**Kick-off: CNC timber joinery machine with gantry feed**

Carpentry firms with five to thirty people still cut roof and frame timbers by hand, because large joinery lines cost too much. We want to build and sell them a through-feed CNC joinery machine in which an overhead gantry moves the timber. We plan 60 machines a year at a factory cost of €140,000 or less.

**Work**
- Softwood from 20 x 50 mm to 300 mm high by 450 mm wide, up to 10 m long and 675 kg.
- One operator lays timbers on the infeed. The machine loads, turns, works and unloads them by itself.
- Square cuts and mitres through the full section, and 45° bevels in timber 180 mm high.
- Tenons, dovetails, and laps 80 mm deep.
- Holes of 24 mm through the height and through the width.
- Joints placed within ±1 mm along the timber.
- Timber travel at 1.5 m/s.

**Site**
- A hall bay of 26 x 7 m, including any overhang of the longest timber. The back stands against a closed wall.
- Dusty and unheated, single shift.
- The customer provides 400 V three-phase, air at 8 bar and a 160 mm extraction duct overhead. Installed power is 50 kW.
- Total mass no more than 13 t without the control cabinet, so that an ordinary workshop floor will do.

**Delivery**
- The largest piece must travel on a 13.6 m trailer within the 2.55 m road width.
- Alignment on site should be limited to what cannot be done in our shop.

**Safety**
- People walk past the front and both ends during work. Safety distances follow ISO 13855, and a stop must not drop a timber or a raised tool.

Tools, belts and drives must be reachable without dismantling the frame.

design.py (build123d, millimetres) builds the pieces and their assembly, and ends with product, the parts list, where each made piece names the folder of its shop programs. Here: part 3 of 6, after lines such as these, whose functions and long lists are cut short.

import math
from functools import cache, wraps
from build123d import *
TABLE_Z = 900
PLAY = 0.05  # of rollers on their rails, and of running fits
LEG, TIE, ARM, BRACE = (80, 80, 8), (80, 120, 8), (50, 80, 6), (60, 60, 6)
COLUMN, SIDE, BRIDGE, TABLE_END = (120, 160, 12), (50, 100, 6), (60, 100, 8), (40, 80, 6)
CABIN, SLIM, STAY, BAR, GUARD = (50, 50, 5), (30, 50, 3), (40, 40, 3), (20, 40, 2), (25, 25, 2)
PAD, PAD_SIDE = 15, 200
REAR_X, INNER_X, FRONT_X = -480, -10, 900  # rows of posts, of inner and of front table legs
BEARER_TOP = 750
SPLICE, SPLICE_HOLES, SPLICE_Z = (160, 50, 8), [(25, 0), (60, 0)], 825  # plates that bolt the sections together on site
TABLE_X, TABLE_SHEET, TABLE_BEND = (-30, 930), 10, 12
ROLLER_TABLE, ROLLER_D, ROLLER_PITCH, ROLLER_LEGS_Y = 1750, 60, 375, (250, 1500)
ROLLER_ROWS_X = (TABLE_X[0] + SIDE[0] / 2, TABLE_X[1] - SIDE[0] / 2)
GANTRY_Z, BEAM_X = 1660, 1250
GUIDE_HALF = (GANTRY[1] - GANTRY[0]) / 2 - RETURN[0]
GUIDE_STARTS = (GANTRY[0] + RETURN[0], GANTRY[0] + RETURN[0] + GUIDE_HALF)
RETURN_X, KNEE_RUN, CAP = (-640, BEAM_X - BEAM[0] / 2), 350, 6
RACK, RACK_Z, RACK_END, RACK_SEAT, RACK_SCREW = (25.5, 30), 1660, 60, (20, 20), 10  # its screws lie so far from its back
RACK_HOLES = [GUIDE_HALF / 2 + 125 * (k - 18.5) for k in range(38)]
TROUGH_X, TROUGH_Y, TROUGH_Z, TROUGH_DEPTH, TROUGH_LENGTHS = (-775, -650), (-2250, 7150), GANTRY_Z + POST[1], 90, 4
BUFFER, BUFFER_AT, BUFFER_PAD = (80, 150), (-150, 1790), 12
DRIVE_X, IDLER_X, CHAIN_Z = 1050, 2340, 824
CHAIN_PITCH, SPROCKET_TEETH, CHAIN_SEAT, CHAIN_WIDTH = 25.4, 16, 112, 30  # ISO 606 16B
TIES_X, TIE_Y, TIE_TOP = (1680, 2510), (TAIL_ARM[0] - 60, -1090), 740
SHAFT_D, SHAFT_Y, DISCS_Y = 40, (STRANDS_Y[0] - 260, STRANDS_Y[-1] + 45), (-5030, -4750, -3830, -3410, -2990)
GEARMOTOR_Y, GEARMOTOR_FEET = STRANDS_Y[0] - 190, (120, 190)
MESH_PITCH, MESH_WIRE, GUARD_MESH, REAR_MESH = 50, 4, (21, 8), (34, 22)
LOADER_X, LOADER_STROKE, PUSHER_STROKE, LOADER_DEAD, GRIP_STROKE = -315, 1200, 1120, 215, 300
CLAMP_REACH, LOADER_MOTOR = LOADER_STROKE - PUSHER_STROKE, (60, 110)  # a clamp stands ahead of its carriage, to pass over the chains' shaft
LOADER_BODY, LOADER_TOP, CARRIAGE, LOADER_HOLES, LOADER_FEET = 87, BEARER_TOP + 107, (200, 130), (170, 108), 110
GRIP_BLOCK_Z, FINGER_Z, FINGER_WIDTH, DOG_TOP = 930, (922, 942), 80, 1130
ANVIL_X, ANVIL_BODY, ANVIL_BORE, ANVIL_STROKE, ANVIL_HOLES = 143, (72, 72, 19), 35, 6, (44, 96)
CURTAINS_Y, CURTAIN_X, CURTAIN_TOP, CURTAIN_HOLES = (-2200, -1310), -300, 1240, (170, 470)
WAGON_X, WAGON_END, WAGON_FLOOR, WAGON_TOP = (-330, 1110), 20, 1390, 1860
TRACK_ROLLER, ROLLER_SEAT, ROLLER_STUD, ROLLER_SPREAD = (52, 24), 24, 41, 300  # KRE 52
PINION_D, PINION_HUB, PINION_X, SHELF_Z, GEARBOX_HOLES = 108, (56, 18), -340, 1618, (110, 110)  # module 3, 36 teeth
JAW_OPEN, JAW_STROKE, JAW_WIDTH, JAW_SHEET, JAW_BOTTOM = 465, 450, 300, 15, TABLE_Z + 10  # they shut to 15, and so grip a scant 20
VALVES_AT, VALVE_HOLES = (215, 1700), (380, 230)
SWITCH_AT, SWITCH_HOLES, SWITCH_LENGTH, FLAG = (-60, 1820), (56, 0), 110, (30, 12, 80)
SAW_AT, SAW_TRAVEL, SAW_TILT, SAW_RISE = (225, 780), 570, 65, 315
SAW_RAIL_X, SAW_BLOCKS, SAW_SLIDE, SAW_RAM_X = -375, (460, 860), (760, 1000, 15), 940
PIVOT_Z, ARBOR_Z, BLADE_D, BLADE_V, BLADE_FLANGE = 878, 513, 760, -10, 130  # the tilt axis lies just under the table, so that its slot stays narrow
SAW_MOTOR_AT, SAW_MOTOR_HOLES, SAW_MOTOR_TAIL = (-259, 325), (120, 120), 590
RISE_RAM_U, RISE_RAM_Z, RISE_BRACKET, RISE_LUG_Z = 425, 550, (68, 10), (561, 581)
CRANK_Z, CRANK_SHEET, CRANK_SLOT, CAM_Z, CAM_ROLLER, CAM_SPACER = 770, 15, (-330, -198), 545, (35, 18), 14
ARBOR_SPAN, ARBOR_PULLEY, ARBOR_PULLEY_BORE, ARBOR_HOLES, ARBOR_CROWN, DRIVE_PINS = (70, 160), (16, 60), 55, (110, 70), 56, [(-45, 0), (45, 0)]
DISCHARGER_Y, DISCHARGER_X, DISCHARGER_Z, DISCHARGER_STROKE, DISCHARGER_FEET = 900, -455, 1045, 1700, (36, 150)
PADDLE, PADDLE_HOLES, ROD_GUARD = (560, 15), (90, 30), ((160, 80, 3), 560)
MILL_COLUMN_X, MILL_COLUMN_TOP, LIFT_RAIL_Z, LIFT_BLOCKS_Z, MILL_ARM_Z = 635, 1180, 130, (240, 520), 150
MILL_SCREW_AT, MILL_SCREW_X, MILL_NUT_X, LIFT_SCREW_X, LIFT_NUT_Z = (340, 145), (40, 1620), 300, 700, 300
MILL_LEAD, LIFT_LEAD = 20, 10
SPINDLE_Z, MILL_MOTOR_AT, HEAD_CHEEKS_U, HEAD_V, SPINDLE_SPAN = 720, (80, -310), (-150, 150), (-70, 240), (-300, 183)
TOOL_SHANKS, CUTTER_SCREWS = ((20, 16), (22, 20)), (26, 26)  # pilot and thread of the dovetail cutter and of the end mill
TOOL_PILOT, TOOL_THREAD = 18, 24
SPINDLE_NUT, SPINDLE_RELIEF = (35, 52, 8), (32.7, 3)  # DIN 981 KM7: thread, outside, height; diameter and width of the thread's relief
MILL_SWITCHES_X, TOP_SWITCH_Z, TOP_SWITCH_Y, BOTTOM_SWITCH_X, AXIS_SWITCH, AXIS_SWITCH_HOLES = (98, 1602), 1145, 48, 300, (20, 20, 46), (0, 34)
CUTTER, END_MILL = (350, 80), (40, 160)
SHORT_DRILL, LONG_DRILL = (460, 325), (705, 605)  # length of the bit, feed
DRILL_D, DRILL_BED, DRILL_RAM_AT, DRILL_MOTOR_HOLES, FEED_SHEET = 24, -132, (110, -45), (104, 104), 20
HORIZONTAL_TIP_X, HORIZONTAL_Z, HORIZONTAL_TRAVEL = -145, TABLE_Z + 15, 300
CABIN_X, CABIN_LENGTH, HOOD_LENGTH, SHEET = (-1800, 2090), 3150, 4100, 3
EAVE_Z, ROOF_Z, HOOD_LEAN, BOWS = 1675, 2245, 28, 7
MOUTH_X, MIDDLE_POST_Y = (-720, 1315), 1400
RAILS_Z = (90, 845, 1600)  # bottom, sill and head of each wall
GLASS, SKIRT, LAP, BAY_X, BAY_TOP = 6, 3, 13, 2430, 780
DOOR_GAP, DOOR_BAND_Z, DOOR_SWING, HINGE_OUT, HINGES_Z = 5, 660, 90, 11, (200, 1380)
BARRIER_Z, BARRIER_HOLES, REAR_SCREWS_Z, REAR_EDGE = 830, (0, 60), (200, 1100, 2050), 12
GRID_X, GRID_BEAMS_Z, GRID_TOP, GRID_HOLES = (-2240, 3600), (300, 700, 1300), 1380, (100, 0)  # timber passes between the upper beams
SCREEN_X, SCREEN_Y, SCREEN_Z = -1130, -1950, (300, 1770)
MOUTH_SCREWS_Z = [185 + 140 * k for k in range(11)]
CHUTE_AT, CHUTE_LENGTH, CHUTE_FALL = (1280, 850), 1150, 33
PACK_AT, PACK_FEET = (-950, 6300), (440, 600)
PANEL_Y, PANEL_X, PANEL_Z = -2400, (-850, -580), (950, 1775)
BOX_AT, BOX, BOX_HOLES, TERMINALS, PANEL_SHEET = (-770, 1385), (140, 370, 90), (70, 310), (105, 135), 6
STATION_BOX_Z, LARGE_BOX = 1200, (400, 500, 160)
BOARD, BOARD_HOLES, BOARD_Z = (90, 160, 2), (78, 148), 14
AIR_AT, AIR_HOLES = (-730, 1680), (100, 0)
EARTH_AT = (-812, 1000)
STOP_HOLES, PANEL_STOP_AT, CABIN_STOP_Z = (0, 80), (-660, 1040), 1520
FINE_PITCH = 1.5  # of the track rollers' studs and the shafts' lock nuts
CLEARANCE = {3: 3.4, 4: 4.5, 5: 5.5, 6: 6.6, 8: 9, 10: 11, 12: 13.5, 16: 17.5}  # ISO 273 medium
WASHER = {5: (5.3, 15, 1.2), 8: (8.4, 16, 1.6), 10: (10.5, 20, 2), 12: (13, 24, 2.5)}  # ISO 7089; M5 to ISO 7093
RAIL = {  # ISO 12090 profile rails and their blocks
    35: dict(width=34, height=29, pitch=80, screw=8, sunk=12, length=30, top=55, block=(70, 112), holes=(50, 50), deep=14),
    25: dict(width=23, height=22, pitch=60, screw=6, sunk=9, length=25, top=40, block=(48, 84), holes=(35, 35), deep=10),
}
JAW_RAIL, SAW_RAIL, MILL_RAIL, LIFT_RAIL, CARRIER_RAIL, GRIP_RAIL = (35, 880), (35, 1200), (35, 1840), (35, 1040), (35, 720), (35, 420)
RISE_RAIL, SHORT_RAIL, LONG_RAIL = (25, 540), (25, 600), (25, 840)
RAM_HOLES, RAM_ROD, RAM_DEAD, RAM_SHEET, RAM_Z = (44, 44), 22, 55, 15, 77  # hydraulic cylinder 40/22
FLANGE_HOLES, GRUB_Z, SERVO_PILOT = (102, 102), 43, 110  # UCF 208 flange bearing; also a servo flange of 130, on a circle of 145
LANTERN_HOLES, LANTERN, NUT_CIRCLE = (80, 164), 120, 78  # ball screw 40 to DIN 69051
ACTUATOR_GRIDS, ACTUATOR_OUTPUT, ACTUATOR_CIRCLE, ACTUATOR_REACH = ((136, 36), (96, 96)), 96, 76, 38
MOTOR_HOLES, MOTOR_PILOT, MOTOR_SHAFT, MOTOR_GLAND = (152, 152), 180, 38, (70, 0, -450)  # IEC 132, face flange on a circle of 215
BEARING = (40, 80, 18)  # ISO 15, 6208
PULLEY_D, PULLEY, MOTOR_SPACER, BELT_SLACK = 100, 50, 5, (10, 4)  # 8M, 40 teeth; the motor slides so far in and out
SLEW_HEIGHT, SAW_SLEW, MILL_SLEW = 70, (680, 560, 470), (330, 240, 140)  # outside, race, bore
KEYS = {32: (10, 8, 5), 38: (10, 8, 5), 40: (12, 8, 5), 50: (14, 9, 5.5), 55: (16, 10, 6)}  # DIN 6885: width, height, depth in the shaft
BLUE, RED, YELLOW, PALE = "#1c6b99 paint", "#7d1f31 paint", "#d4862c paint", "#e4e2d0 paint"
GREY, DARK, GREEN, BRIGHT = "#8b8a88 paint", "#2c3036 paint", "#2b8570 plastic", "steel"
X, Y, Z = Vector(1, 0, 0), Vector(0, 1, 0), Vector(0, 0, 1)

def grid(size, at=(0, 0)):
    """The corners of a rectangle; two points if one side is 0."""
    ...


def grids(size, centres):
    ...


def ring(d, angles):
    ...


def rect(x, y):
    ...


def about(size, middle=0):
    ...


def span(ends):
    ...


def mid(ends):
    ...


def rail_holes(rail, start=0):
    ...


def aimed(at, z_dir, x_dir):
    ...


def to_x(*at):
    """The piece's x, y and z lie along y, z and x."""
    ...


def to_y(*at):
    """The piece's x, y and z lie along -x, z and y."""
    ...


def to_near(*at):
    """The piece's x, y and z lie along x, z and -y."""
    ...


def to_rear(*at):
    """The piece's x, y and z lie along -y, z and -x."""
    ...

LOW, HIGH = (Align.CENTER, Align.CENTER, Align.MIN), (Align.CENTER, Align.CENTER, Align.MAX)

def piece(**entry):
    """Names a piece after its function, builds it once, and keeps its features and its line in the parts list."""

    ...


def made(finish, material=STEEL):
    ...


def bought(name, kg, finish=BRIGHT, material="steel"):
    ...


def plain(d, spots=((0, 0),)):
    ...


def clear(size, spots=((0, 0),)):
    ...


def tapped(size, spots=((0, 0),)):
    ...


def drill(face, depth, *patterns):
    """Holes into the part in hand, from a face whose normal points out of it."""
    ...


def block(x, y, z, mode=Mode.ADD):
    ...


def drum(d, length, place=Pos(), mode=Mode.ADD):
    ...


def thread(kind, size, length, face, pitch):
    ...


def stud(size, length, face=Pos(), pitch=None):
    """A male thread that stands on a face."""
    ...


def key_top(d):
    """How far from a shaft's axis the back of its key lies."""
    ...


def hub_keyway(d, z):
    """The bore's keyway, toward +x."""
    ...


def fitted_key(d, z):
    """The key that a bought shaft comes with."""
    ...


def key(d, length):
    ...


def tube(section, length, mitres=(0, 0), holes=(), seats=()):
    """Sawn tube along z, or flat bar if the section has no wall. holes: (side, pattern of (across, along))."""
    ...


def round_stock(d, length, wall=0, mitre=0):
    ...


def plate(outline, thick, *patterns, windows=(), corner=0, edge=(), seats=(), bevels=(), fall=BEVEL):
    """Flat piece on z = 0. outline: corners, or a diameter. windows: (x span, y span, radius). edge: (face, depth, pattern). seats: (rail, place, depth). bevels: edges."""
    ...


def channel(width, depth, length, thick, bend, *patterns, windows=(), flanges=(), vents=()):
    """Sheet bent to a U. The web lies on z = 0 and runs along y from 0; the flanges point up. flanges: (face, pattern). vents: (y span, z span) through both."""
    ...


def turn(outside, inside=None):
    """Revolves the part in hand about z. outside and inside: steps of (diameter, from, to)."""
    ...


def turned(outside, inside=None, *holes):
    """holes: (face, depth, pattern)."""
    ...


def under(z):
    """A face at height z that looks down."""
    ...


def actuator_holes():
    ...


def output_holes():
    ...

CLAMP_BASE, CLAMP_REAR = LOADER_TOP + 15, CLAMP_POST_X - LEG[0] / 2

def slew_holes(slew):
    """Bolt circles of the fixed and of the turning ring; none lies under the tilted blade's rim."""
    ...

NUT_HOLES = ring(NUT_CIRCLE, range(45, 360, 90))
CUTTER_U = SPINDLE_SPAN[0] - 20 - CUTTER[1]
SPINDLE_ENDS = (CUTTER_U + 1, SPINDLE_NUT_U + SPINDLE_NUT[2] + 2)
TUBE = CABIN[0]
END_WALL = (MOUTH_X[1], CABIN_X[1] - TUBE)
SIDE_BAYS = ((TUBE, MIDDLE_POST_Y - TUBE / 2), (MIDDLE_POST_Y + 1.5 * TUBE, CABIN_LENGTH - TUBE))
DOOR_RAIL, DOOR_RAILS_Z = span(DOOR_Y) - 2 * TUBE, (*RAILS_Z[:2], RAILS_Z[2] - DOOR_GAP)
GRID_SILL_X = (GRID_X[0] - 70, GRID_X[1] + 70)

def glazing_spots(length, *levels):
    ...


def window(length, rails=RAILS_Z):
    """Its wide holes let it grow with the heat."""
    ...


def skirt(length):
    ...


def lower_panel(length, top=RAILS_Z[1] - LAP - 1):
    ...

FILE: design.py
@made(YELLOW)
def make_rod_guard():  # takes the discharger's rods behind the cabin
    return tube(*ROD_GUARD)


@made(YELLOW)
def make_rod_guard_cap():
    return plate(rect(about(ROD_GUARD[0][0]), about(ROD_GUARD[0][1])), SHEET, corner=5)


@made(BLUE)
def make_barrier_sill():
    """Lies across each end of the machine, and keeps two of the light grid's columns in line"""
    columns = [x + u for x in GRID_X for u, _ in grid(GRID_HOLES)]
    splices = [x + SPLICE[1] + u for x in ROLLER_ROWS_X for u, _ in SPLICE_HOLES]
    return tube(CABIN, span(GRID_SILL_X), holes=[(Y, tapped(8, [(0, x - GRID_SILL_X[0]) for x in columns + splices]))])


@made(YELLOW)
def make_rear_end_sheet():
    """Notched for the cable trough."""
    notch = TROUGH_X[0] - 25
    outline = [(CABIN_X[0], RAILS_Z[0]), (MOUTH_X[0], RAILS_Z[0]), (MOUTH_X[0], SCREEN_Z[1]), (notch, SCREEN_Z[1]), (notch, ROOF_Z - 20), (CABIN_X[0], ROOF_Z - 20)]
    return plate(outline, SHEET, clear(5, [(MOUTH_X[0] - TUBE / 2, z) for z in MOUTH_SCREWS_Z]))


@made(YELLOW)
def make_end_panel():
    return lower_panel(span(END_WALL))


@made(YELLOW)
def make_door_panel():
    return lower_panel(DOOR_RAIL, DOOR_BAND_Z)


@made(RED)
def make_door_band():
    return plate(rect((-20, DOOR_RAIL + 20), (DOOR_BAND_Z, RAILS_Z[1] - LAP - 1)), SHEET)


@made("clear", "PC")
def make_end_window():
    return window(span(END_WALL))


@made("clear", "PC")
def make_short_window():
    return window(span(SIDE_BAYS[0]))


@made("clear", "PC")
def make_door_window():
    return window(DOOR_RAIL, DOOR_RAILS_Z)


@made("clear", "PC")
def make_end_skirt():
    return skirt(span(END_WALL))


@made("clear", "PC")
def make_short_skirt():
    return skirt(span(SIDE_BAYS[0]))


@made("clear", "PC")
def make_door_skirt():
    return skirt(DOOR_RAIL)


@made("#5d6680 paint")
def make_louvre_slat():
    """Stops offcuts before they reach the saw's window."""
    return tube((3, 30), span(SIDE_BAYS[0]))


@made(RED)
def make_bay_post():
    return tube(CABIN, BAY_TOP)


@made(RED)
def make_bay_side():
    return plate(rect((CABIN_X[1], BAY_X), (RAILS_Z[0] - TUBE / 2, BAY_TOP)), SHEET)


@made(RED)
def make_bay_lid():
    return plate(rect((CABIN_X[1], BAY_X), (0, MIDDLE_POST_Y + TUBE / 2)), SHEET)


@made("#b9aeae paint")
def make_bay_front():
    """Comes off to empty the offcut bay."""
    length, levels = span(SIDE_BAYS[0]), (RAILS_Z[0], BAY_TOP - TUBE / 2)
    return plate(rect((-20, length + 20), (levels[0] - LAP, levels[1] + LAP)), SHEET, plain(7, glazing_spots(length, *levels)), corner=5)


@made(GREY)
def make_offcut_chute():
    return channel(span(SIDE_BAYS[0]), 60, CHUTE_LENGTH, SHEET, SHEET)


@made(GREY)
def make_rear_screen():
    return plate(rect((SCREEN_Y, -SHEET), SCREEN_Z), SHEET)


# ---------------------------------------------------------------- supply


@made("#b9b5a4 paint")
def make_supply_panel():
    (left, right), (low, high), notch = PANEL_X, PANEL_Z, RETURN_X[0] - 5
    outline = [(left, low), (right, low), (right, GANTRY_Z - 5), (notch, GANTRY_Z - 5), (notch, high), (left, high)]
    return plate(outline, PANEL_SHEET, tapped(6, grid(BOX_HOLES, BOX_AT)), tapped(6, [*grid(AIR_HOLES, AIR_AT), EARTH_AT]), tapped(5, grid(STOP_HOLES, PANEL_STOP_AT)))


@made(BLUE)
def make_station_panel():
    return plate(rect(about(BOX[0] - 40), about(BOX[1])), 12, tapped(6, grid(BOX_HOLES)), corner=5)


@piece(material="FR4", finish="green plastic")
def make_valve_board():
    """Hands the controller's 24 V outputs on to the air valves, with a lamp and a diode for each"""
    return plate(rect(about(BOARD[0]), about(BOARD[1])), BOARD[2], plain(3.2, grid(BOARD_HOLES)))


# ---------------------------------------------------------------- standard parts


def standard(title, name, make):
    built = piece(bought=name)(make)
    built.title = title
    return built


@cache
def cap_screw(size, length):
    head, socket = {3: (5.5, 2.5), 4: (7, 3), 5: (8.5, 4), 6: (10, 5), 8: (13, 6), 10: (16, 8), 12: (18, 10), 16: (24, 14)}[size]

    def make_cap_screw():
        with BuildPart() as part:
            drum(head, size)
            drum(size, length, under(0))
            hex_socket(socket, size, size / 2)
        return part.part

    return standard(f"Cap screw M{size}x{length}", f"ISO4762 M{size}x{length}", make_cap_screw)


@cache
def sunk_screw(size, length):
    def make_sunk_screw():
        with BuildPart() as part:
            Cone(size / 2, 1.12 * size, 0.62 * size, align=HIGH)
            drum(size, length, under(0))
            hex_socket(0.625 * size, 0, 0.4 * size)
        return part.part

    return standard(f"Countersunk screw M{size}x{length}", f"ISO10642 M{size}x{length}", make_sunk_screw)


@cache
def set_screw(size, length):
    def make_set_screw():
        with BuildPart() as part:
            drum(size, length, under(0))
            hex_socket(size / 2, 0, size / 2)
        return part.part

    return standard(f"Set screw M{size}x{length}", f"ISO4026 M{size}x{length}", make_set_screw)


def hex_socket(flats, top, depth):
    with BuildSketch(Plane.XY.offset(top), mode=Mode.PRIVATE) as socket:
        RegularPolygon(flats / 2, 6, major_radius=False)
    extrude(socket.sketch, amount=-depth, mode=Mode.SUBTRACT)


@piece(bought="ROD M16x70")
def make_levelling_stud():
    with BuildPart() as part:
        drum(16, 70, under(0))
    return part.part


def hexagon(flats, height):
    with BuildSketch(mode=Mode.PRIVATE) as outline:
        RegularPolygon(flats / 2, 6, major_radius=False)
    extrude(outline.sketch, amount=height)


def nut(size, flats, height):
    with BuildPart() as part:
        hexagon(flats, height)
        drum(size, height, mode=Mode.SUBTRACT)
    return part.part


@piece(bought="ISO4035 M16")
def make_lock_nut():
    return nut(16, 24, 8)


@piece(bought="ISO4032 M20x1.5")
def make_roller_nut():
    return nut(20, 30, 18)


@piece(bought="ISO4032 M12")
def make_idler_nut():
    return nut(12, 18, 10.8)


@piece(bought="ISO4017 M12x90")
def make_idler_bolt():
    with BuildPart() as part:
        hexagon(18, 7.5)
        drum(12, 90, under(0))
    return part.part


def slotted_nut(size, outside, height):
    with BuildPart() as part:
        turn([(outside, 0, height)], [(size, 0, height)])
        with PolarLocations(outside / 2, 4):  # for the hook spanner
            Box(4, 5, height, align=LOW, mode=Mode.SUBTRACT)
        thread("tapped", size, height, Pos(), FINE_PITCH)
    return part.part


@bought("lock nut DIN 981 KM6, M30 x 1.5", 0.04)
def make_shaft_nut():
    return slotted_nut(30, 45, 7)


@bought("lock nut DIN 981 KM7, M35 x 1.5, with thread locker", 0.05)
def make_spindle_nut():
    return slotted_nut(*SPINDLE_NUT)


def washer(size):
    bore, outside, thick = WASHER[size]
    return plate(outside, thick, plain(bore))


@bought("large washer ISO 7093 M5", 0.0014)
def make_large_washer():
    return washer(5)


@piece(bought="ISO7089 M8")
def make_washer_8():
    return washer(8)


@piece(bought="ISO7089 M10")
def make_washer_10():
    return washer(10)


@piece(bought="ISO7089 M12")
def make_washer_12():
    return washer(12)


WASHERS = {5: make_large_washer, 8: make_washer_8, 10: make_washer_10, 12: make_washer_12}


@bought("pair of wedge-locking washers M12", 0.003)
def make_wedge_washers():
    return plate(19.5, 2, plain(13))


@piece(bought="ISO2338 10x30")
def make_drive_pin():
    return round_stock(10, 30)


@bought("parallel key DIN 6885 A 12 x 8 x 36", 0.03)
def make_conveyor_key():
    return key(SHAFT_D, 36)


@bought("parallel key DIN 6885 A 12 x 8 x 125", 0.09)
def make_gearmotor_key():
    return key(SHAFT_D, 125)


@bought("parallel key DIN 6885 A 10 x 8 x 36", 0.02)
def make_pulley_key():
    return key(MOTOR_SHAFT, 36)


@bought("parallel key DIN 6885 A 14 x 9 x 56", 0.05)
def make_cutter_key():
    return key(50, 56)


@bought("parallel key DIN 6885 A 16 x 10 x 36", 0.04)
def make_arbor_key():
    return key(ARBOR_PULLEY_BORE, 36)


def mesh(columns, rows):
    """Welded mesh, its wires drawn square"""
    with BuildPart() as part:
        opening = Wire.make_rect(MESH_PITCH - MESH_WIRE, MESH_PITCH - MESH_WIRE)
        rim = Wire.make_rect(columns * MESH_PITCH + MESH_WIRE, rows * MESH_PITCH + MESH_WIRE)
        extrude(Face(rim, [place * opening for place in GridLocations(MESH_PITCH, MESH_PITCH, columns, rows)]), amount=MESH_WIRE, dir=Z, clean=False)
    return part.part


@bought("welded steel mesh 50 x 50 x 4, 1050 x 400", 1.8, "#27414f paint")
def make_guard_mesh():
    return mesh(*GUARD_MESH)


@bought("welded steel mesh 50 x 50 x 4, 1700 x 1100", 7.4, "#27414f paint")
def make_rear_mesh():
    return mesh(*REAR_MESH)


# ---------------------------------------------------------------- guides and bearings


def rail_section(size, gap=0.0):
    half, height = RAIL[size]["width"] / 2 + gap, RAIL[size]["height"]
    side = [(half, 0), (half, 0.3 * height + gap), (half - 4, 0.45 * height + gap), (half - 4, 0.55 * height - gap), (half, 0.7 * height - gap), (half, height + gap)]
    with BuildSketch(Plane.YZ, mode=Mode.PRIVATE) as section:
        Polygon(*side, *((-y, z) for y, z in reversed(side)), align=None)
    return section.sketch


def profile_rail(rail):
    """Along x from 0, on z = 0."""
    sizes = RAIL[rail[0]]
    with BuildPart() as part:
        extrude(rail_section(rail[0]), amount=rail[1], dir=X)
        spots, top = [(x, 0) for x in rail_holes(rail)], Pos(0, 0, sizes["height"])
        drill(top, sizes["height"], clear(sizes["screw"], spots))
        drill(top, sizes["sunk"], plain(1.5 * sizes["screw"] + 2, spots))
    return part.part


def rail_block(size):
    sizes = RAIL[size]
    width, length = sizes["block"]
    with BuildPart() as part:
        block(about(0.72 * length), about(width), (size / 5, sizes["top"]))
        block(about(length), about(width - 2), (size / 5, sizes["top"] - 2))  # end caps with wipers
        extrude(rail_section(size, PLAY), amount=length, both=True, mode=Mode.SUBTRACT)
        drill(Pos(0, 0, sizes["top"]), sizes["deep"], tapped(sizes["screw"], grid(sizes["holes"])))
    return part.part


def guide(rail):
    return bought(f"profile rail guide, size {rail[0]}", rail[1] * {35: 0.0063, 25: 0.0032}[rail[0]])


@guide(JAW_RAIL)
def make_rail_880():
    return profile_rail(JAW_RAIL)


@guide(SAW_RAIL)
def make_rail_1200():
    return profile_rail(SAW_RAIL)


@guide(MILL_RAIL)
def make_rail_1840():
    return profile_rail(MILL_RAIL)


@guide(LIFT_RAIL)
def make_rail_1040():
    return profile_rail(LIFT_RAIL)


@guide(CARRIER_RAIL)
def make_rail_720():
    return profile_rail(CARRIER_RAIL)


@guide(GRIP_RAIL)
def make_rail_420():
    return profile_rail(GRIP_RAIL)


@guide(RISE_RAIL)
def make_rail_540():
    return profile_rail(RISE_RAIL)

@guide(SHORT_RAIL)
def make_rail_600():
    return profile_rail(SHORT_RAIL)


@guide(LONG_RAIL)
def make_rail_840():
    return profile_rail(LONG_RAIL)


@bought("profile rail guide, size 35", 1.45)
def make_large_block():
    return rail_block(35)


@bought("profile rail guide, size 25", 0.5)
def make_small_block():
    return rail_block(25)


@bought("sealed stud track roller KRE 52 PP with eccentric collar, M20 x 1.5", 0.49)
def make_track_roller():
    """Turning its collar takes up 1 mm each way; drawn as set, and with its outer ring and stud as one"""
    with BuildPart() as part:
        turn([(32, 0, 1), (TRACK_ROLLER[0], 1, 1 + TRACK_ROLLER[1])])
        drum(ROLLER_SEAT - 0.02, WAGON_END - 2, under(0))
        stud(20, ROLLER_STUD - WAGON_END + 2, under(2 - WAGON_END), FINE_PITCH)
        hex_socket(10, 1 + TRACK_ROLLER[1], 6)
    return part.part


@bought("sealed cam roller 35 x 18, stud M16", 0.17)
def make_cam_roller():
    """Its outer ring and stud are drawn as one"""
    with BuildPart() as part:
        turn([(26, 0, 0.6), (CAM_ROLLER[0], 0.6, 0.6 + CAM_ROLLER[1])])
        stud(16, 32, under(0))
        hex_socket(8, 0.6 + CAM_ROLLER[1], 6)
    return part.part


def flange_housing(bore, hole=CLEARANCE[12]):
    with BuildPart() as part:
        with BuildSketch():
            RectangleRounded(130, 130, 14)
        extrude(amount=16)
        drum(100, 36)
        drum(bore + 20, 36, mode=Mode.SUBTRACT)
        drill(Pos(0, 0, 16), 16, plain(hole, grid(FLANGE_HOLES)))
    return part.part


def insert(bore):
    return turned([(bore + 20 - PLAY, 2, 40)], [(bore, 2, 40)])


@bought("flange ball bearing UCF 208", 1.5, BLUE)
def make_flange_bearing():
    return flange_housing(SHAFT_D, 16)


@bought("flange ball bearing UCF 208", 0.4)
def make_flange_bearing_ring():
    return turned([(SHAFT_D + 20 - PLAY, 2, 49)], [(SHAFT_D, 2, 49)], (to_y(0, SHAFT_D / 2 + 10, GRUB_Z), 11, tapped(8)))


@bought("ball screw end bearing 30", 1.5, DARK)
def make_end_bearing():
    return flange_housing(30)


@bought("ball screw end bearing 30", 0.3)
def make_end_bearing_ring():
    return insert(30)


@bought("ball screw thrust bearing unit 30 with motor lantern", 5.5, DARK)
def make_thrust_lantern():
    with BuildPart() as part:
        block(about(130), about(200), (0, 16))
        drum(100, LANTERN)
        block(about(130), about(130), (LANTERN - 16, LANTERN))
        drum(50, LANTERN, mode=Mode.SUBTRACT)
        drum(80, LANTERN, Pos(0, 0, 42), Mode.SUBTRACT)
        drum(SERVO_PILOT, 4, under(LANTERN), Mode.SUBTRACT)
        block(about(120), about(30), (52, 96), Mode.SUBTRACT)  # reaches the coupling's screws
        drill(Pos(0, 0, 16), 16, clear(12, grid(LANTERN_HOLES)))
        drill(Pos(0, 0, LANTERN), 16, tapped(8, grid(FLANGE_HOLES)))
    return part.part


@bought("ball screw thrust bearing unit 30 with motor lantern", 0.3)
def make_thrust_ring():
    return insert(30)


@bought("ball bearing 6208-2RS C3", 0.22)
def make_bearing_outer_ring():
    """Its shoulders hold it on the balls."""
    width, shoulder = BEARING[2], 3 - PLAY / 2
    return turned([(BEARING[1], 0, width)], [(62, 0, shoulder), (66, shoulder, width - shoulder), (62, width - shoulder, width)])


@bought("ball bearing 6208-2RS C3", 0.15)
def make_bearing_inner_ring():
    """With its balls and seals."""
    return turned([(52, 0, 3), (66 - PLAY, 3, BEARING[2] - 3), (52, BEARING[2] - 3, BEARING[2])], [(BEARING[0], 0, BEARING[2])])


@bought("hardened drill bush DIN 179 A 24 x 35 x 20", 0.08)
def make_drill_bush():
    return turned([(35.03, 0, 20)], [(DRILL_D + 0.1, 0, 20)])  # n6


@bought("steel conveyor roller 60 x 860, axle tapped M10", 4.5)
def make_table_roller():
    length = span(TABLE_X) - 2 * SIDE[0]
    return turned([(20, 0, 5), (ROLLER_D, 5, length - 5), (20, length - 5, length)], None, (under(0), 20, tapped(10)), (Pos(0, 0, length), 20, tapped(10)))


@bought("rubber crane buffer 80 x 150, M10", 0.9, "black rubber", "rubber NR")
def make_buffer():
    with BuildPart() as part:
        Cone(BUFFER[0] / 2, BUFFER[0] / 2 - 8, BUFFER[1], align=LOW)
        stud(10, 12, under(0))
    return part.part


# ---------------------------------------------------------------- cylinders and rotary actuators


def barrel(stroke):
    """The head's face lies on z = 0, and the rod leaves toward +z."""
    length = stroke + RAM_DEAD
    with BuildPart() as part:
        block(about(64), about(64), (-20, 0))
        drum(50, length, under(0))
        for z in (-32, 12 - length):  # G1/4 ports
            drum(18, 31, to_x(0, 0, z))
        drum(10, length - 44, Pos(25, 0, 12 - length))  # pipe from the rear port: the twin hose ends at the head
        drum(RAM_ROD + 0.1, 20, under(0), Mode.SUBTRACT)
        drum(40, length - 28, under(-20), Mode.SUBTRACT)
        drill(Pos(), 16, tapped(8, grid(RAM_HOLES)))
    return part.part


def ram_rod(stroke, reach, thread=RAM_SHEET):
    """The shoulder lies on z = 0; drawn in, it stands reach beyond the head. The piston is drawn as a collar that stops it at both ends"""
    with BuildPart() as part:
        drum(RAM_ROD, reach + stroke + RAM_DEAD - 8, under(0))
        drum(40 - 0.1, RAM_DEAD - 28, under(-reach - stroke - 20))
        stud(12, thread)
    return part.part


def ram(stroke, part_kg):
    return bought(f"compact hydraulic cylinder 40/22 x {stroke}, to 100 bar, with position sensor and load-holding valve", part_kg * (stroke + 150) / 1000, DARK if part_kg > 4 else "chrome")


@ram(JAW_STROKE, 6.5)
def make_barrel_450():
    return barrel(JAW_STROKE)


@ram(JAW_STROKE, 3)
def make_rod_450():
    return ram_rod(JAW_STROKE, 30)


@ram(SAW_TRAVEL, 6.5)
def make_barrel_570():
    return barrel(SAW_TRAVEL)


@ram(SAW_TRAVEL, 3)
def make_rod_570():
    return ram_rod(SAW_TRAVEL, SAW_RAM_X - SAW_AT[0] - SAW_TRAVEL / 2 - SAW_SLIDE[0] / 2 - RAM_SHEET)


@ram(SAW_RISE, 6.5)
def make_barrel_315():
    return barrel(SAW_RISE)


@ram(SAW_RISE, 3)
def make_rod_315():
    return ram_rod(SAW_RISE, RISE_LUG_Z[0] - RISE_RAM_Z)


ROD_300_REACH = FINGER_Z[1] - CLAMP_BASE  # the loading clamps and the horizontal carrier share this cylinder


@ram(HORIZONTAL_TRAVEL, 6.5)
def make_barrel_300():
    return barrel(HORIZONTAL_TRAVEL)


@ram(HORIZONTAL_TRAVEL, 3)
def make_rod_300():
    return ram_rod(HORIZONTAL_TRAVEL, ROD_300_REACH)


@ram(SHORT_DRILL[1], 6.5)
def make_barrel_325():
    return barrel(SHORT_DRILL[1])


@ram(SHORT_DRILL[1], 3)
def make_rod_325():
    return ram_rod(SHORT_DRILL[1], 30)


@ram(LONG_DRILL[1], 6.5)
def make_barrel_605():
    return barrel(LONG_DRILL[1])


@ram(LONG_DRILL[1], 3)
def make_rod_605():
    return ram_rod(LONG_DRILL[1], 30)


ACTUATOR = "hydraulic helical rotary actuator 180 deg, 2000 Nm, with encoder and load-holding valve"


@bought(ACTUATOR, 18.5, DARK)
def make_rotary_actuator():
    with BuildPart() as part:
        block(about(170), about(130), (-24, 0))
        drum(120, 220, under(0))
        block(about(60), (-85, 0), (-160, -60))  # valve block
        drum(ACTUATOR_OUTPUT + 0.1, 60, under(0), Mode.SUBTRACT)
        drill(Pos(), 24, tapped(12, actuator_holes()))
    return part.part


@bought(ACTUATOR, 5.3)
def make_actuator_output():
    return turned([(ACTUATOR_OUTPUT, -59.9, ACTUATOR_REACH)], None, (Pos(0, 0, ACTUATOR_REACH), 24, tapped(12, output_holes())))


LOADER = f"guided linear unit, stroke {LOADER_STROKE}, with ball screw 25 x 25, hydraulic motor 12.5 cm3, encoder and load-holding valve"
PUSHER = f"guided rodless air cylinder 63 x {PUSHER_STROKE}, 8 bar, with position sensor"
SLIDE_END = LOADER_X + PUSHER_STROKE  # of every carriage's travel
LOADER_REAR = SLIDE_END - LOADER_STROKE - LOADER_DEAD
LOADER_FEET_SPOTS = grids((0, LOADER_FEET), [(INNER_X, 0), (FRONT_X, 0)])


def cross_slide(stroke):
    """Its body, in the part in hand."""
    middle = SLIDE_END - stroke / 2
    block(about(stroke + 2 * LOADER_DEAD, middle), about(LOADER_BODY), (0, LOADER_BODY))
    for x in (INNER_X, FRONT_X):
        block(about(40, x), about(LOADER_FEET + 22), (0, 10))
    for x in about(stroke + CARRIAGE[0] + 40, middle):  # end stops
        block(about(40, x), about(LOADER_BODY), (0, LOADER_BODY + 13))
    drill(Pos(0, 0, 10), 10, clear(8, LOADER_FEET_SPOTS))


@bought(LOADER, 25, "aluminium", "aluminium")
def make_loader_axis():
    with BuildPart() as part:
        cross_slide(LOADER_STROKE)
        drum(*LOADER_MOTOR, to_rear(LOADER_REAR, 0, LOADER_BODY / 2))
    return part.part


@bought(PUSHER, 21, "aluminium", "aluminium")
def make_pusher_cylinder():
    with BuildPart() as part:
        cross_slide(PUSHER_STROKE)
    return part.part


def carriage():
    top = LOADER_TOP - BEARER_TOP
    with BuildPart() as part:
        block(about(CARRIAGE[0]), about(CARRIAGE[1]), (50, top))
        block(about(CARRIAGE[0]), about(LOADER_BODY + 2 * PLAY), (50, LOADER_BODY + PLAY), Mode.SUBTRACT)
        drill(Pos(0, 0, top), 16, tapped(8, grid(LOADER_HOLES)))
    return part.part


@bought(LOADER, 3.2, "aluminium", "aluminium")
def make_loader_carriage():
    return carriage()


@bought(PUSHER, 3.2, "aluminium", "aluminium")
def make_pusher_carriage():
    return carriage()


ANVIL = f"flat hydraulic clamping cylinder {ANVIL_BORE} x {ANVIL_STROKE}, spring return, with pressure pad 60"


@bought(ANVIL, 0.85, DARK)
def make_anvil_cylinder():
    length, width, height = ANVIL_BODY
    with BuildPart() as part:
        block(about(length), about(width), (0, height))
        block(about(length), about(ANVIL_HOLES[1] + 18), (0, 8))
        drum(ANVIL_BORE, ANVIL_STROKE + 5, Pos(0, 0, 4), Mode.SUBTRACT)
        drum(25.1, height, Pos(0, 0, 4), Mode.SUBTRACT)
        drill(Pos(0, 0, 8), 8, clear(6, grid(ANVIL_HOLES)))
    return part.part


@bought(ANVIL, 0.2)
def make_anvil_piston():
    """Runs in 3 under the timber. The grip's closing line raises it, so that the finger presses the timber onto it, and not onto the table."""
    top = TABLE_Z - ANVIL_STROKE / 2 - CLAMP_BASE
    return turned([(ANVIL_BORE - 0.1, 4, 9), (25, 9, top - 5), (60, top - 5, top)])


DISCHARGER = f"air cylinder 40 x {DISCHARGER_STROKE} with guide rods 30, 8 bar"
DISCHARGER_FEET_X = REAR_X - DISCHARGER_X
DISCHARGER_RODS = [(-45, 30, DISCHARGER_STROKE + 170), (0, 16, DISCHARGER_STROKE + 55), (45, 30, DISCHARGER_STROKE + 170)]  # x, diameter, length


@bought(DISCHARGER, 12, "aluminium", "aluminium")
def make_discharger_cylinder():
    """Along z, its front on z = 0; it lies on y = -30."""
    with BuildPart() as part:
        block(about(130), about(60), (-380, 0))
        block(about(180), (-30, -18), about(50, DISCHARGER_FEET_X))
        drum(50, DISCHARGER_STROKE + 70, under(0))
        for x, d, length in DISCHARGER_RODS:
            drum(d + 0.1, length + 5, Pos(x, 0) * under(0), Mode.SUBTRACT)
        drill(aimed((0, -18, DISCHARGER_FEET_X), Y, Z), 12, clear(8, grid(DISCHARGER_FEET)))
    return part.part


@bought(DISCHARGER, 24.5, "chrome")
def make_discharger_rods():
    with BuildPart() as part:
        block(about(130), about(56), (0, 18))
        for x, d, length in DISCHARGER_RODS:
            drum(d, length, Pos(x, 0) * under(0))
        drill(Pos(0, 0, 18), 16, tapped(8, grid(PADDLE_HOLES)))
    return part.part


def slew_case(slew, motor, motor_length):
    """The worm lies along y on the +x side; its motor points to -y."""
    outside, race, _ = slew
    worm = outside / 2 + 8
    with BuildPart() as part:
        drum(outside, SLEW_HEIGHT - 8)
        drum(60, 400, to_near(worm, 170, 31))
        block(about(motor, worm), (-230 - motor_length, -230), (0.5, 0.5 + motor))
        drum(race, SLEW_HEIGHT, mode=Mode.SUBTRACT)
        drill(under(0), 24, tapped(12, slew_holes(slew)[0]))
    return part.part


def slew_ring(slew):
    _, race, bore = slew
    return turned([(race - 0.1, 8, SLEW_HEIGHT)], [(bore, 8, SLEW_HEIGHT)], (Pos(0, 0, SLEW_HEIGHT), 24, tapped(12, slew_holes(slew)[1])))


SAW_SWIVEL = "worm slewing drive 90:1 with hydraulic motor and encoder"
MILL_SWIVEL = "worm slewing drive 100:1 with 1.5 kW servo motor, multi-turn absolute encoder and brake"


@bought(SAW_SWIVEL, 62, DARK)
def make_saw_slew_case():
    return slew_case(SAW_SLEW, 66, 170)


@bought(SAW_SWIVEL, 34)
def make_saw_slew_ring():
    return slew_ring(SAW_SLEW)


@bought(MILL_SWIVEL, 31, DARK)
def make_mill_slew_case():
    return slew_case(MILL_SLEW, 100, 220)


@bought(MILL_SWIVEL, 13)
def make_mill_slew_ring():
    return slew_ring(MILL_SLEW)


# ---------------------------------------------------------------- motors and transmissions


def motor_shaft(d, inside, reach, key_z):
    with BuildPart() as part:
        turn([(d, -inside, reach)])
        if key_z:
            fitted_key(d, key_z)
    return part.part


SAW_MOTOR = "low-profile saw motor 400 V 11 kW with 80 Nm spring brake and spiral bevel gear 2:1, 1480 rpm"
MILL_MOTOR = "inverter motor IEC 132, 400 V 11 kW 3000 rpm, with 100 Nm spring brake"


@bought(SAW_MOTOR, 82, BLUE)
def make_saw_motor():
    """The gear's face lies on z = 0, and the shaft leaves toward +z; the motor lies along x, beside the blade."""
    with BuildPart() as part:
        with BuildSketch(Plane.YZ.offset(-90)):
            with Locations((0, -80)):
                RectangleRounded(180, 160, 40)
        extrude(amount=SAW_MOTOR_TAIL + 90)
        block(about(160), about(160), (-30, 0))
        block((90, SAW_MOTOR_TAIL), about(180), (-4, 0), Mode.SUBTRACT)
        for y in range(-40, 41, 20):  # cooling grooves
            block((110, SAW_MOTOR_TAIL - 100), about(10, y), (-160, -152), Mode.SUBTRACT)
        drum(30, 25, to_x(SAW_MOTOR_TAIL, 0, -80))
        drum(MOTOR_SHAFT + 0.1, 80, under(0), Mode.SUBTRACT)
        drill(Pos(), 22, tapped(10, grid(SAW_MOTOR_HOLES)))
    return part.part


@bought(SAW_MOTOR, 1.4)
def make_saw_motor_shaft():
    return motor_shaft(MOTOR_SHAFT, 79.9, 68, (26, 64))


@bought(MILL_MOTOR, 78, BLUE)
def make_mill_motor():
    """The flange lies on z = 0, and the shaft leaves toward +z."""
    with BuildPart() as part:
        turn([(220, -430, -400), (256, -400, -320), (226, -320, -24), (250, -24, 0), (MOTOR_PILOT, 0, 4)])
        with PolarLocations(116, 24):  # cooling fins
            with Locations((0, 0, -172)):
                Box(24, 5, 280)
        drum(30, 25, Pos(MOTOR_GLAND))
        drum(MOTOR_SHAFT + 0.1, 84, under(4), Mode.SUBTRACT)
        drill(Pos(), 22, tapped(12, grid(MOTOR_HOLES)))
    return part.part


@bought(MILL_MOTOR, 1.4)
def make_mill_motor_shaft():
    return motor_shaft(MOTOR_SHAFT, 79.9, 80, (38, 76))


@bought("timing pulley 8M, 40 teeth, bore 38", 2.3)
def make_pulley():
    with BuildPart() as part:
        turn([(52, 0, 6), (PULLEY_D + 8, 6, 8), (PULLEY_D, 8, PULLEY - 2), (PULLEY_D + 8, PULLEY - 2, PULLEY)], [(MOTOR_SHAFT, 0, PULLEY)])
        hub_keyway(MOTOR_SHAFT, (0, PULLEY))
        drill(to_x(PULLEY_D / 2, 0, PULLEY / 2), PULLEY_D / 2 - key_top(MOTOR_SHAFT), tapped(8))
    return part.part


@bought("timing pulley 8M, 40 teeth, bore 55", 1.8)
def make_arbor_pulley():
    z0, z1 = ARBOR_PULLEY
    with BuildPart() as part:
        turn([(PULLEY_D + 8, z0, z0 + 2), (PULLEY_D, z0 + 2, z1 - 2), (PULLEY_D + 8, z1 - 2, z1)], [(ARBOR_PULLEY_BORE, z0, z1)])
        hub_keyway(ARBOR_PULLEY_BORE, ARBOR_PULLEY)
    return part.part


@bought("timing belt 8M 960 x 38", 0.2, "black rubber", "rubber CR")
def make_belt():
    """For saw and mill alike; round the origin and a pulley along +x; its teeth are left out"""
    centres = math.hypot(*MILL_MOTOR_AT)
    with BuildPart() as part:
        with BuildSketch(Plane.XY.offset(9)):
            with Locations((centres / 2, 0)):
                SlotCenterToCenter(centres, PULLEY_D + 8)
                SlotCenterToCenter(centres, PULLEY_D + PLAY, mode=Mode.SUBTRACT)
        extrude(amount=PULLEY - 12)
    return part.part


WAGON_DRIVE = "servo motor 400 V 4 kW with resolver, brake and bevel planetary gearbox 10:1"


@bought(WAGON_DRIVE, 35, DARK)
def make_wagon_servo():
    with BuildPart() as part:
        block(about(140), about(140), (-140, 0))
        drum(112, 10)
        drum(120, 40, to_x(70, 0, -72))
        block((110, 400), about(130), (-137, -7))
        for y in (-30, 30):  # power and resolver sockets
            drum(26, 25, Pos(360, y, -7))
        drum(32.1, 70, under(10), Mode.SUBTRACT)
        drill(Pos(), 16, tapped(8, grid(GEARBOX_HOLES)))
    return part.part


PINION_Z = RACK_Z - RACK[1] / 2 - SHELF_Z


@bought(WAGON_DRIVE, 0.75)
def make_wagon_servo_shaft():
    end = PINION_Z + RACK[1] + PINION_HUB[1]
    return motor_shaft(32, 59.9, end, (PINION_Z + 2, end - 2))


RACK_SET = "rack and pinion set, module 3, 36 teeth"
RACK_SCREWS_Y = [start + y for start in GUIDE_STARTS for y in RACK_HOLES]


@bought(RACK_SET, 56)
def make_rack():
    """Butted lengths, drawn as one up to the pitch line, with its back on z = 0"""
    with BuildPart() as part:
        block((GUIDE_STARTS[0] + RACK_END, GUIDE_STARTS[1] + GUIDE_HALF - RACK_END), about(RACK[1]), (0, RACK[0]))
        spots = [(y, 0) for y in RACK_SCREWS_Y]
        side = to_near(0, -RACK[1] / 2, RACK_SCREW)  # drilled crosswise, behind the teeth
        drill(side, RACK[1], clear(8, spots))
        drill(side, 9, plain(14, spots))
    return part.part


@bought(RACK_SET, 2.1)
def make_pinion():
    """Drawn at its pitch circle"""
    hub, length = PINION_HUB[0], RACK[1] + PINION_HUB[1]
    with BuildPart() as part:
        turn([(PINION_D, 0, RACK[1]), (hub, RACK[1], length)], [(32, 0, length)])
        hub_keyway(32, (0, length))
        drill(to_x(hub / 2, 0, mid((RACK[1], length))), hub / 2 - key_top(32), tapped(8))
    return part.part


SERVO = "servo motor 130, 400 V 3 kW 10 Nm with multi-turn absolute encoder and brake"


@bought(SERVO, 13.7, DARK)
def make_axis_servo():
    with BuildPart() as part:
        block(about(130), about(130), (-12, 0))
        block(about(130), about(80), (-260, 0))
        block(about(80), about(130), (-260, 0))
        drum(120, 260, under(0))
        drum(SERVO_PILOT - 0.03, 3)
        for x in (-22, 22):  # power and encoder sockets
            drum(26, 25, to_y(x, 65, -220))
        drum(24.1, 53, under(3), Mode.SUBTRACT)
        drill(Pos(), 12, clear(8, grid(FLANGE_HOLES)))
    return part.part


@bought(SERVO, 0.3)
def make_axis_servo_shaft():
    return motor_shaft(24, 49.9, 40, None)


@bought("bellows coupling with clamp hubs, 25 to 24", 0.5, "aluminium", "aluminium")
def make_coupling():
    return turned([(60, 0, 20), (52, 20, 44), (60, 44, 64)], [(25, 0, 30), (24, 30, 64)])


def ball_screw(length, tail):
    """From the thrust bearing at z = 0 toward -z; the ball track is left out"""
    journal = 30.01  # k5
    with BuildPart() as part:
        turn([*([(journal, -length - tail, -length)] if tail else []), (40, -length, 2), (journal, 2, 39), (30, 39, 48), (25, 48, 76)])
        thread("stud", 30, 9, Pos(0, 0, 39), FINE_PITCH)
    return part.part


def ball_nut():
    return turned([(63, -86, 0), (93, 0, 14)], [(40.1, -86, 14)], (Pos(0, 0, 14), 14, clear(8, NUT_HOLES)))


@bought(f"ball screw 40 x {MILL_LEAD}", 15.5)
def make_traverse_screw():
    return ball_screw(span(MILL_SCREW_X) + 20 + 22, 38)


@bought(f"ball screw 40 x {MILL_LEAD}", 1.6)
def make_traverse_nut():
    return ball_nut()


@bought(f"ball screw 40 x {LIFT_LEAD}", 9.5)
def make_lift_screw():
    return ball_screw(MILL_COLUMN_TOP + 20 - LIFT_NUT_Z + 80, 0)


@bought(f"ball screw 40 x {LIFT_LEAD}", 1.6)
def make_lift_nut():
    return ball_nut()


DRILL_MOTOR = "drilling motor 400 V 2.2 kW 1400 rpm with brake and quick-change chuck"


@bought(DRILL_MOTOR, 16, BLUE)
def make_drill_motor():
    with BuildPart() as part:
        with BuildSketch():
            RectangleRounded(130, 130, 10)
        extrude(amount=-242)
        drum(70, 5)
        block(about(70), (0, 90), (-150, -70))  # terminal box
        drum(30.1, 55, under(5), Mode.SUBTRACT)
        drill(Pos(), 16, tapped(8, grid(DRILL_MOTOR_HOLES)))
    return part.part


@bought(DRILL_MOTOR, 1.2)
def make_drill_chuck():
    return turned([(30, -49.9, 25), (46, 25, 90)], [(0, -49.9, 50), (16, 50, 90)], (to_x(23, 0, 72), 16, tapped(8)))


def drill_bit(length):
    """The tip lies on z = 0; the flutes are left out"""
    with BuildPart() as part:
        turn([(16, -length, 45 - length), (DRILL_D, 45 - length, -4)])
        with Locations((0, 0, -4)):
            Cone(4, 0.5, 4, align=LOW)
        block((7, 8), about(16), about(12, 22 - length), Mode.SUBTRACT)  # flat for the chuck's screw
    return part.part


@bought("auger bit 24 x 460", 0.9)
def make_short_bit():
    return drill_bit(SHORT_DRILL[0])


@bought("auger bit 24 x 705, made to length", 1.4)
def make_long_bit():
    return drill_bit(LONG_DRILL[0])


def toothed(d, teeth, depth):
    """Corners of a ring of hooked teeth."""
    return [p for k in range(teeth) for p in (*ring(d - 2 * depth, [360 * k / teeth]), *ring(d, [360 * k / teeth + 0.3]), *ring(d - depth / 2, [360 * (k + 0.55) / teeth]))]


@bought("carbide-tipped saw blade 760 x 50, 48 teeth", 13.5)
def make_saw_blade():
    return plate(toothed(BLADE_D, 48, 20), 4, plain(50.1), plain(10.2, DRIVE_PINS))


@bought("cutter head 350 x 80, bore 50, with carbide knives", 17, "aluminium", "aluminium")
def make_cutter_head():
    with BuildPart() as part:
        turn([(CUTTER[0] - 6, 0, CUTTER[1])], [(50, 0, CUTTER[1])])
        with PolarLocations(CUTTER[0] / 2 - 8, 6):
            with Locations((0, 24, 0)):  # gullet
                Cylinder(24, CUTTER[1], align=LOW, mode=Mode.SUBTRACT)
            with Locations((0, -1, 0)):  # knife
                Box(16, 3, CUTTER[1], align=LOW)
        hub_keyway(50, (0, CUTTER[1]))
    return part.part


def tool_shank(shank, reach=0):
    """A ground pilot and a thread under z = 0 of the part in hand."""
    drum(shank[0] - 0.01, reach + TOOL_PILOT, under(0))
    stud(shank[1], TOOL_THREAD, under(-reach - TOOL_PILOT))


@bought("high-speed steel end mill 40 x 160, shank with ground pilot 22 and M20", 1.7)
def make_end_mill():
    with BuildPart() as part:
        turn([(56, 0, 20), (END_MILL[0], 20, 20 + END_MILL[1])])
        with PolarLocations(END_MILL[0] / 2 - 2, 3):  # flutes
            with Locations((0, 0, 25)):
                Cylinder(9, END_MILL[1], align=LOW, mode=Mode.SUBTRACT)
        tool_shank(TOOL_SHANKS[1])
    return part.part


@bought("carbide dovetail cutter 60 x 45, shank with ground pilot 20 and M16", 0.7)
def make_dovetail_cutter():
    with BuildPart() as part:
        Cone(20, 30, 45, align=LOW)
        with PolarLocations(31, 2):  # gullets
            with Locations((0, 0, 15)):
                Cylinder(12, 30, align=LOW, mode=Mode.SUBTRACT)
        hex_socket(12, 45, 12)
        tool_shank(TOOL_SHANKS[0], SPINDLE_ENDS[0] - CUTTER_U + 12)
    return part.part


GEARMOTOR = "hollow-shaft bevel gear motor 400 V 1.5 kW, 50:1, with brake"


@bought(GEARMOTOR, 36, BLUE)
def make_conveyor_motor():
    """About the shaft, which lies along y; all of it stays 12 under the timber."""
    low = TIE_TOP - CHAIN_Z
    with BuildPart() as part:
        block(about(170), about(140), (low, 64))
        block(about(160), about(230), (low, low + 14))
        drum(120, 15, to_x(85, 0, -14))
        drum(156, 325, to_x(100, 0, -14))
        block((200, 290), (-104, -64), about(80, -14))  # terminal box, turned to the side
        drum(60.1, 140, to_near(0, 70, 0), Mode.SUBTRACT)
        drill(Pos(0, 0, low + 14), 14, clear(10, grid(GEARMOTOR_FEET)))
    return part.part


@bought(GEARMOTOR, 2)
def make_conveyor_motor_hub():
    with BuildPart() as part:
        turn([(60, -70, 88)], [(SHAFT_D, -70, 88)])
        hub_keyway(SHAFT_D, (-70, 88))
        drill(to_x(30, 0, 79), 7, tapped(8))
    return part.part


@bought("keyed shafting 40, cut to length", 42, BLUE)
def make_conveyor_shaft():
    width, _, depth = KEYS[SHAFT_D]
    with BuildPart() as part:
        drum(SHAFT_D - 0.02, span(SHAFT_Y))
        block((SHAFT_D / 2 - depth, SHAFT_D), about(width), (0, span(SHAFT_Y)), Mode.SUBTRACT)
    return part.part


def sprocket(bore):
    pitch_radius = CHAIN_PITCH / 2 / math.sin(math.pi / SPROCKET_TEETH)
    turn([(CHAIN_SEAT, -22, -8), (141, -8, 8), (CHAIN_SEAT, 8, 22)], [(bore, -22, 22)])
    with PolarLocations(pitch_radius, SPROCKET_TEETH):
        Cylinder(8.2, 16, mode=Mode.SUBTRACT)


@bought("sprocket 16B, 16 teeth, bore 40", 3)
def make_drive_sprocket():
    with BuildPart() as part:
        sprocket(SHAFT_D)
        hub_keyway(SHAFT_D, (-22, 22))
        drill(to_x(CHAIN_SEAT / 2, 0, 15), CHAIN_SEAT / 2 - 23, tapped(8))
    return part.part


@bought("idler sprocket 16B, 16 teeth, on ball bearings", 3)
def make_idler_sprocket():
    with BuildPart() as part:
        sprocket(30 + PLAY)
    return part.part


@bought("idler sprocket 16B, 16 teeth, on ball bearings", 0.23)
def make_idler_axle():
    half = ARM[0] / 2
    return turned([(30, -half, half)], [(12.2, -half, half)])


@bought("flat-link conveyor chain 16B, 118 links", 8)
def make_chain():
    """One band round the drive sprocket at the origin and the idler; its links are only marked"""
    centres, high = IDLER_X - DRIVE_X, 2 * (TABLE_Z - CHAIN_Z)
    with BuildPart() as part:
        with BuildSketch():
            with Locations((centres / 2, 0)):
                SlotCenterToCenter(centres, high)
                SlotCenterToCenter(centres, CHAIN_SEAT + PLAY, mode=Mode.SUBTRACT)
                with GridLocations(CHAIN_PITCH, high, int(centres / CHAIN_PITCH), 2):
                    Rectangle(4.5, 4.5, rotation=45, mode=Mode.SUBTRACT)
                with GridLocations(CHAIN_PITCH, CHAIN_SEAT, int(centres / CHAIN_PITCH) - 6, 2):
                    Rectangle(8, 8, rotation=45, mode=Mode.SUBTRACT)
        extrude(amount=CHAIN_WIDTH / 2, both=True)
        with BuildSketch():
            with Locations((centres / 2, 0)):
                SlotCenterToCenter(centres, 143)
        extrude(amount=8.5, both=True, mode=Mode.SUBTRACT)
    return part.part


# ---------------------------------------------------------------- valves, sensors and supply


@bought("valve plate with three 24 V solenoid valves, pressure switches and I/O module", 9, "#9c9a92 paint", "aluminium")
def make_wagon_valves():
    with BuildPart() as part:
        block(about(VALVE_HOLES[0] + 26), about(VALVE_HOLES[1] + 26), (0, 6))
        block(about(VALVE_HOLES[0] + 26 - 80), (-75, 95), (0, 6), Mode.SUBTRACT)
        for x in (-140, -10, 120):
            block(about(50, x), (-128, -70), (6, 50))
            drum(48, 34, Pos(x, -100, 50))
        for x in (-115, 45):
            block(about(44, x), (20, 120), (6, 60))
        drill(Pos(0, 0, 6), 6, clear(8, grid(VALVE_HOLES)))
    return part.part


@bought("hydraulic power pack 400 V 4 kW, 100 bar, 100 l, with relief valve, monitored two-channel shut-off and accumulator dump valve, 40 bar reducing valve and proportional valves", 190, DARK)
def make_hydraulic_pack():
    with BuildPart() as part:
        for x, y in grid(PACK_FEET):
            block(about(80, x), about(80, y), (0, 8))
            block(about(24, x - math.copysign(26, x)), about(60, y), (0, 560))
        block(about(PACK_FEET[0] - 20), about(PACK_FEET[1] + 80), (560, 960))  # tank
        drum(220, 380, Pos(0, -40, 960))  # motor
        drum(150, 360, Pos(0, 220, 960))  # accumulator
        block(about(200), (-320, -200), (960, 1250))  # valve stack
        drill(Pos(0, 0, 8), 8, clear(10, grid(PACK_FEET)))
    return part.part


def lid_holes(size):
    return grid((size[0] - 20, size[1] - 20))


def enclosure(size):
    """Walls, a row of terminals and an entry frame at each end, in the part in hand."""
    width, height, depth = size
    block(about(width), about(height), (0, depth - 4))
    block(about(width - 8), about(height - 8), (4, depth), Mode.SUBTRACT)
    for x, y in lid_holes(size):
        block(about(20, x), about(20, y), (0, depth - 4))
    drill(Pos(0, 0, 4), 4, clear(6, grid(BOX_HOLES)))
    drill(Pos(0, 0, depth - 4), 14, tapped(4, lid_holes(size)))
    for way in (1, -1):
        block(about(width - 40), about(span(TERMINALS), way * mid(TERMINALS)), (0, 78))  # terminal blocks
        block((-width / 2 - 24, -width / 2), about(100, way * 70), (22, 66))  # sockets for the cabinet's leads
        block(about(0.8 * width), about(10, way * (height / 2 + 5)), (36, 80))  # entry frame; the grommets that seal and grip each cable are left out
        drill(aimed(Y * way * (height / 2 + 10), Y * way, X), 14, plain(15, [(u, -way * w) for u, w in entries(size)]))


def entries(size):
    """Across and out from the back, at each end of a box."""
    pitch = 17 if size == BOX else 30
    return [(pitch * (k - 2.5), depth) for depth in (68, 48) for k in range(6)]


def lid(size):
    return plate(rect(about(size[0]), about(size[1])), 4, clear(4, lid_holes(size)), corner=3)


@bought("terminal enclosure 140 x 370 x 90, IP65, with cable entry frames, 400 V 63 A and signal sockets", 2.9, "#cfc8b0 paint", "aluminium")
def make_terminal_box():
    with BuildPart() as part:
        enclosure(BOX)
        for x, y in grid(BOARD_HOLES):
            drum(7, BOARD_Z, Pos(x, y))
        drill(Pos(0, 0, BOARD_Z), 9, tapped(3, grid(BOARD_HOLES)))
    return part.part


@bought("terminal enclosure 400 x 500 x 160, IP65, with cable entry frames, screen bars, 400 V 100 A and signal sockets", 9, "#cfc8b0 paint", "aluminium")
def make_station_box():
    with BuildPart() as part:
        enclosure(LARGE_BOX)
        block(about(2), about(LARGE_BOX[1] - 8), (4, 120))  # parts power from signals
    return part.part


@bought("lid of the large terminal enclosure", 2.1, "#cfc8b0 paint", "aluminium")
def make_station_lid():
    return lid(LARGE_BOX)


@bought("lid of the terminal enclosure", 0.55, "#cfc8b0 paint", "aluminium")
def make_terminal_lid():
    return lid(BOX)


@bought("air service unit with filter, regulator, monitored two-channel exhaust and soft-start valve, and 24 V valve island, 8 bar", 1.8, "#77756c paint", "aluminium")
def make_air_unit():
    with BuildPart() as part:
        block(about(AIR_HOLES[0] + 24), about(30), (0, 6))
        block(about(76), about(50), (0, 60))
        for x in (-19, 19):
            drum(34, 60, to_near(x, -25, 35))  # bowls
        drum(30, 55, to_y(-19, 25, 35))  # knob
        drum(40, 16, Pos(15, 0, 60))  # gauge
        drill(Pos(0, 0, 6), 6, clear(6, grid(AIR_HOLES)))
    return part.part


@bought("emergency stop button in a box, two channels, 24 V", 0.25, "#8a2a1e plastic", "PC")
def make_stop_button():
    with BuildPart() as part:
        block(about(46), about(STOP_HOLES[1] + 16), (0, 4))
        block(about(46), about(62), (0, 45))
        drum(22, 58)
        drum(40, 12, Pos(0, 0, 58))
        drill(Pos(0, 0, 4), 4, clear(5, grid(STOP_HOLES)))
    return part.part


@bought("inductive home and limit switch 24 V, 15 mm, sensing sideways, with M12 plug", 0.25, "#d0a020 plastic", "PBT-GF30")
def make_limit_switch():
    with BuildPart() as part:
        block(about(SWITCH_HOLES[0] + 14), about(40), (0, 5))
        block(about(40), about(40), (0, SWITCH_LENGTH))
        drill(Pos(0, 0, 5), 5, clear(5, grid(SWITCH_HOLES)))
    return part.part


@bought("inductive limit switch 24 V, 12 mm, sensing at its tip", 0.06, "#d0a020 plastic", "PBT-GF30")
def make_axis_switch():
    with BuildPart() as part:
        block(about(AXIS_SWITCH[0]), about(AXIS_SWITCH_HOLES[1] + 14), (0, 5))
        block(about(AXIS_SWITCH[0]), about(AXIS_SWITCH[1]), (0, AXIS_SWITCH[2]))
        drill(Pos(0, 0, 5), 5, clear(5, grid(AXIS_SWITCH_HOLES)))
    return part.part


def grid_column(*angles):
    """Stands on its sill, with a window at each beam toward each of those angles."""
    foot = PAD + TUBE
    with BuildPart() as part:
        block(about(GRID_HOLES[0] + 30), about(TUBE), (0, 8))
        block(about(TUBE), about(TUBE), (0, GRID_TOP - foot))
        for angle in angles:
            for z in GRID_BEAMS_Z:
                drum(32, 4, Rot(0, 0, angle) * to_rear(TUBE / 2, 0, z - foot), Mode.SUBTRACT)
        drill(Pos(0, 0, 8), 8, clear(8, grid(GRID_HOLES)))
    return part.part


@bought("three-beam safety light grid 24 V, type 4, range 60 m: sender or receiver column", 6, "#d0a020 paint", "aluminium")
def make_light_grid():
    return grid_column(0)


@bought("mirror column for three light beams", 5, "#d0a020 paint", "aluminium")
def make_mirror_column():
    return grid_column(90, 180, 270)


@bought("diffuse-reflex measuring light curtain 24 V, 300 high", 0.6, "#a9bccb paint", "aluminium")
def make_light_curtain():
    with BuildPart() as part:
        block(about(36), (CURTAIN_HOLES[0] - 12, CURTAIN_HOLES[1] + 12), (0, 6))
        block(about(36), (CURTAIN_HOLES[0] + 10, CURTAIN_HOLES[1] - 10), (0, 30))
        drill(Pos(0, 0, 6), 6, clear(6, [(0, z) for z in CURTAIN_HOLES]))
    return part.part


@bought("retro-reflective safety light barrier 24 V, two channels", 0.12, "#d0a020 plastic", "PBT-GF30")
def make_light_barrier():
    with BuildPart() as part:
        block(about(30), about(BARRIER_HOLES[1] + 14), (0, 5))
        block(about(30), about(46), (0, 55))
        drill(Pos(0, 0, 5), 5, clear(5, grid(BARRIER_HOLES)))
    return part.part


@bought("self-adhesive reflector 50 x 50", 0.015, "#b02a20 plastic", "acrylic")
def make_reflector():
    return plate(rect(about(50), about(50)), 5, corner=4)
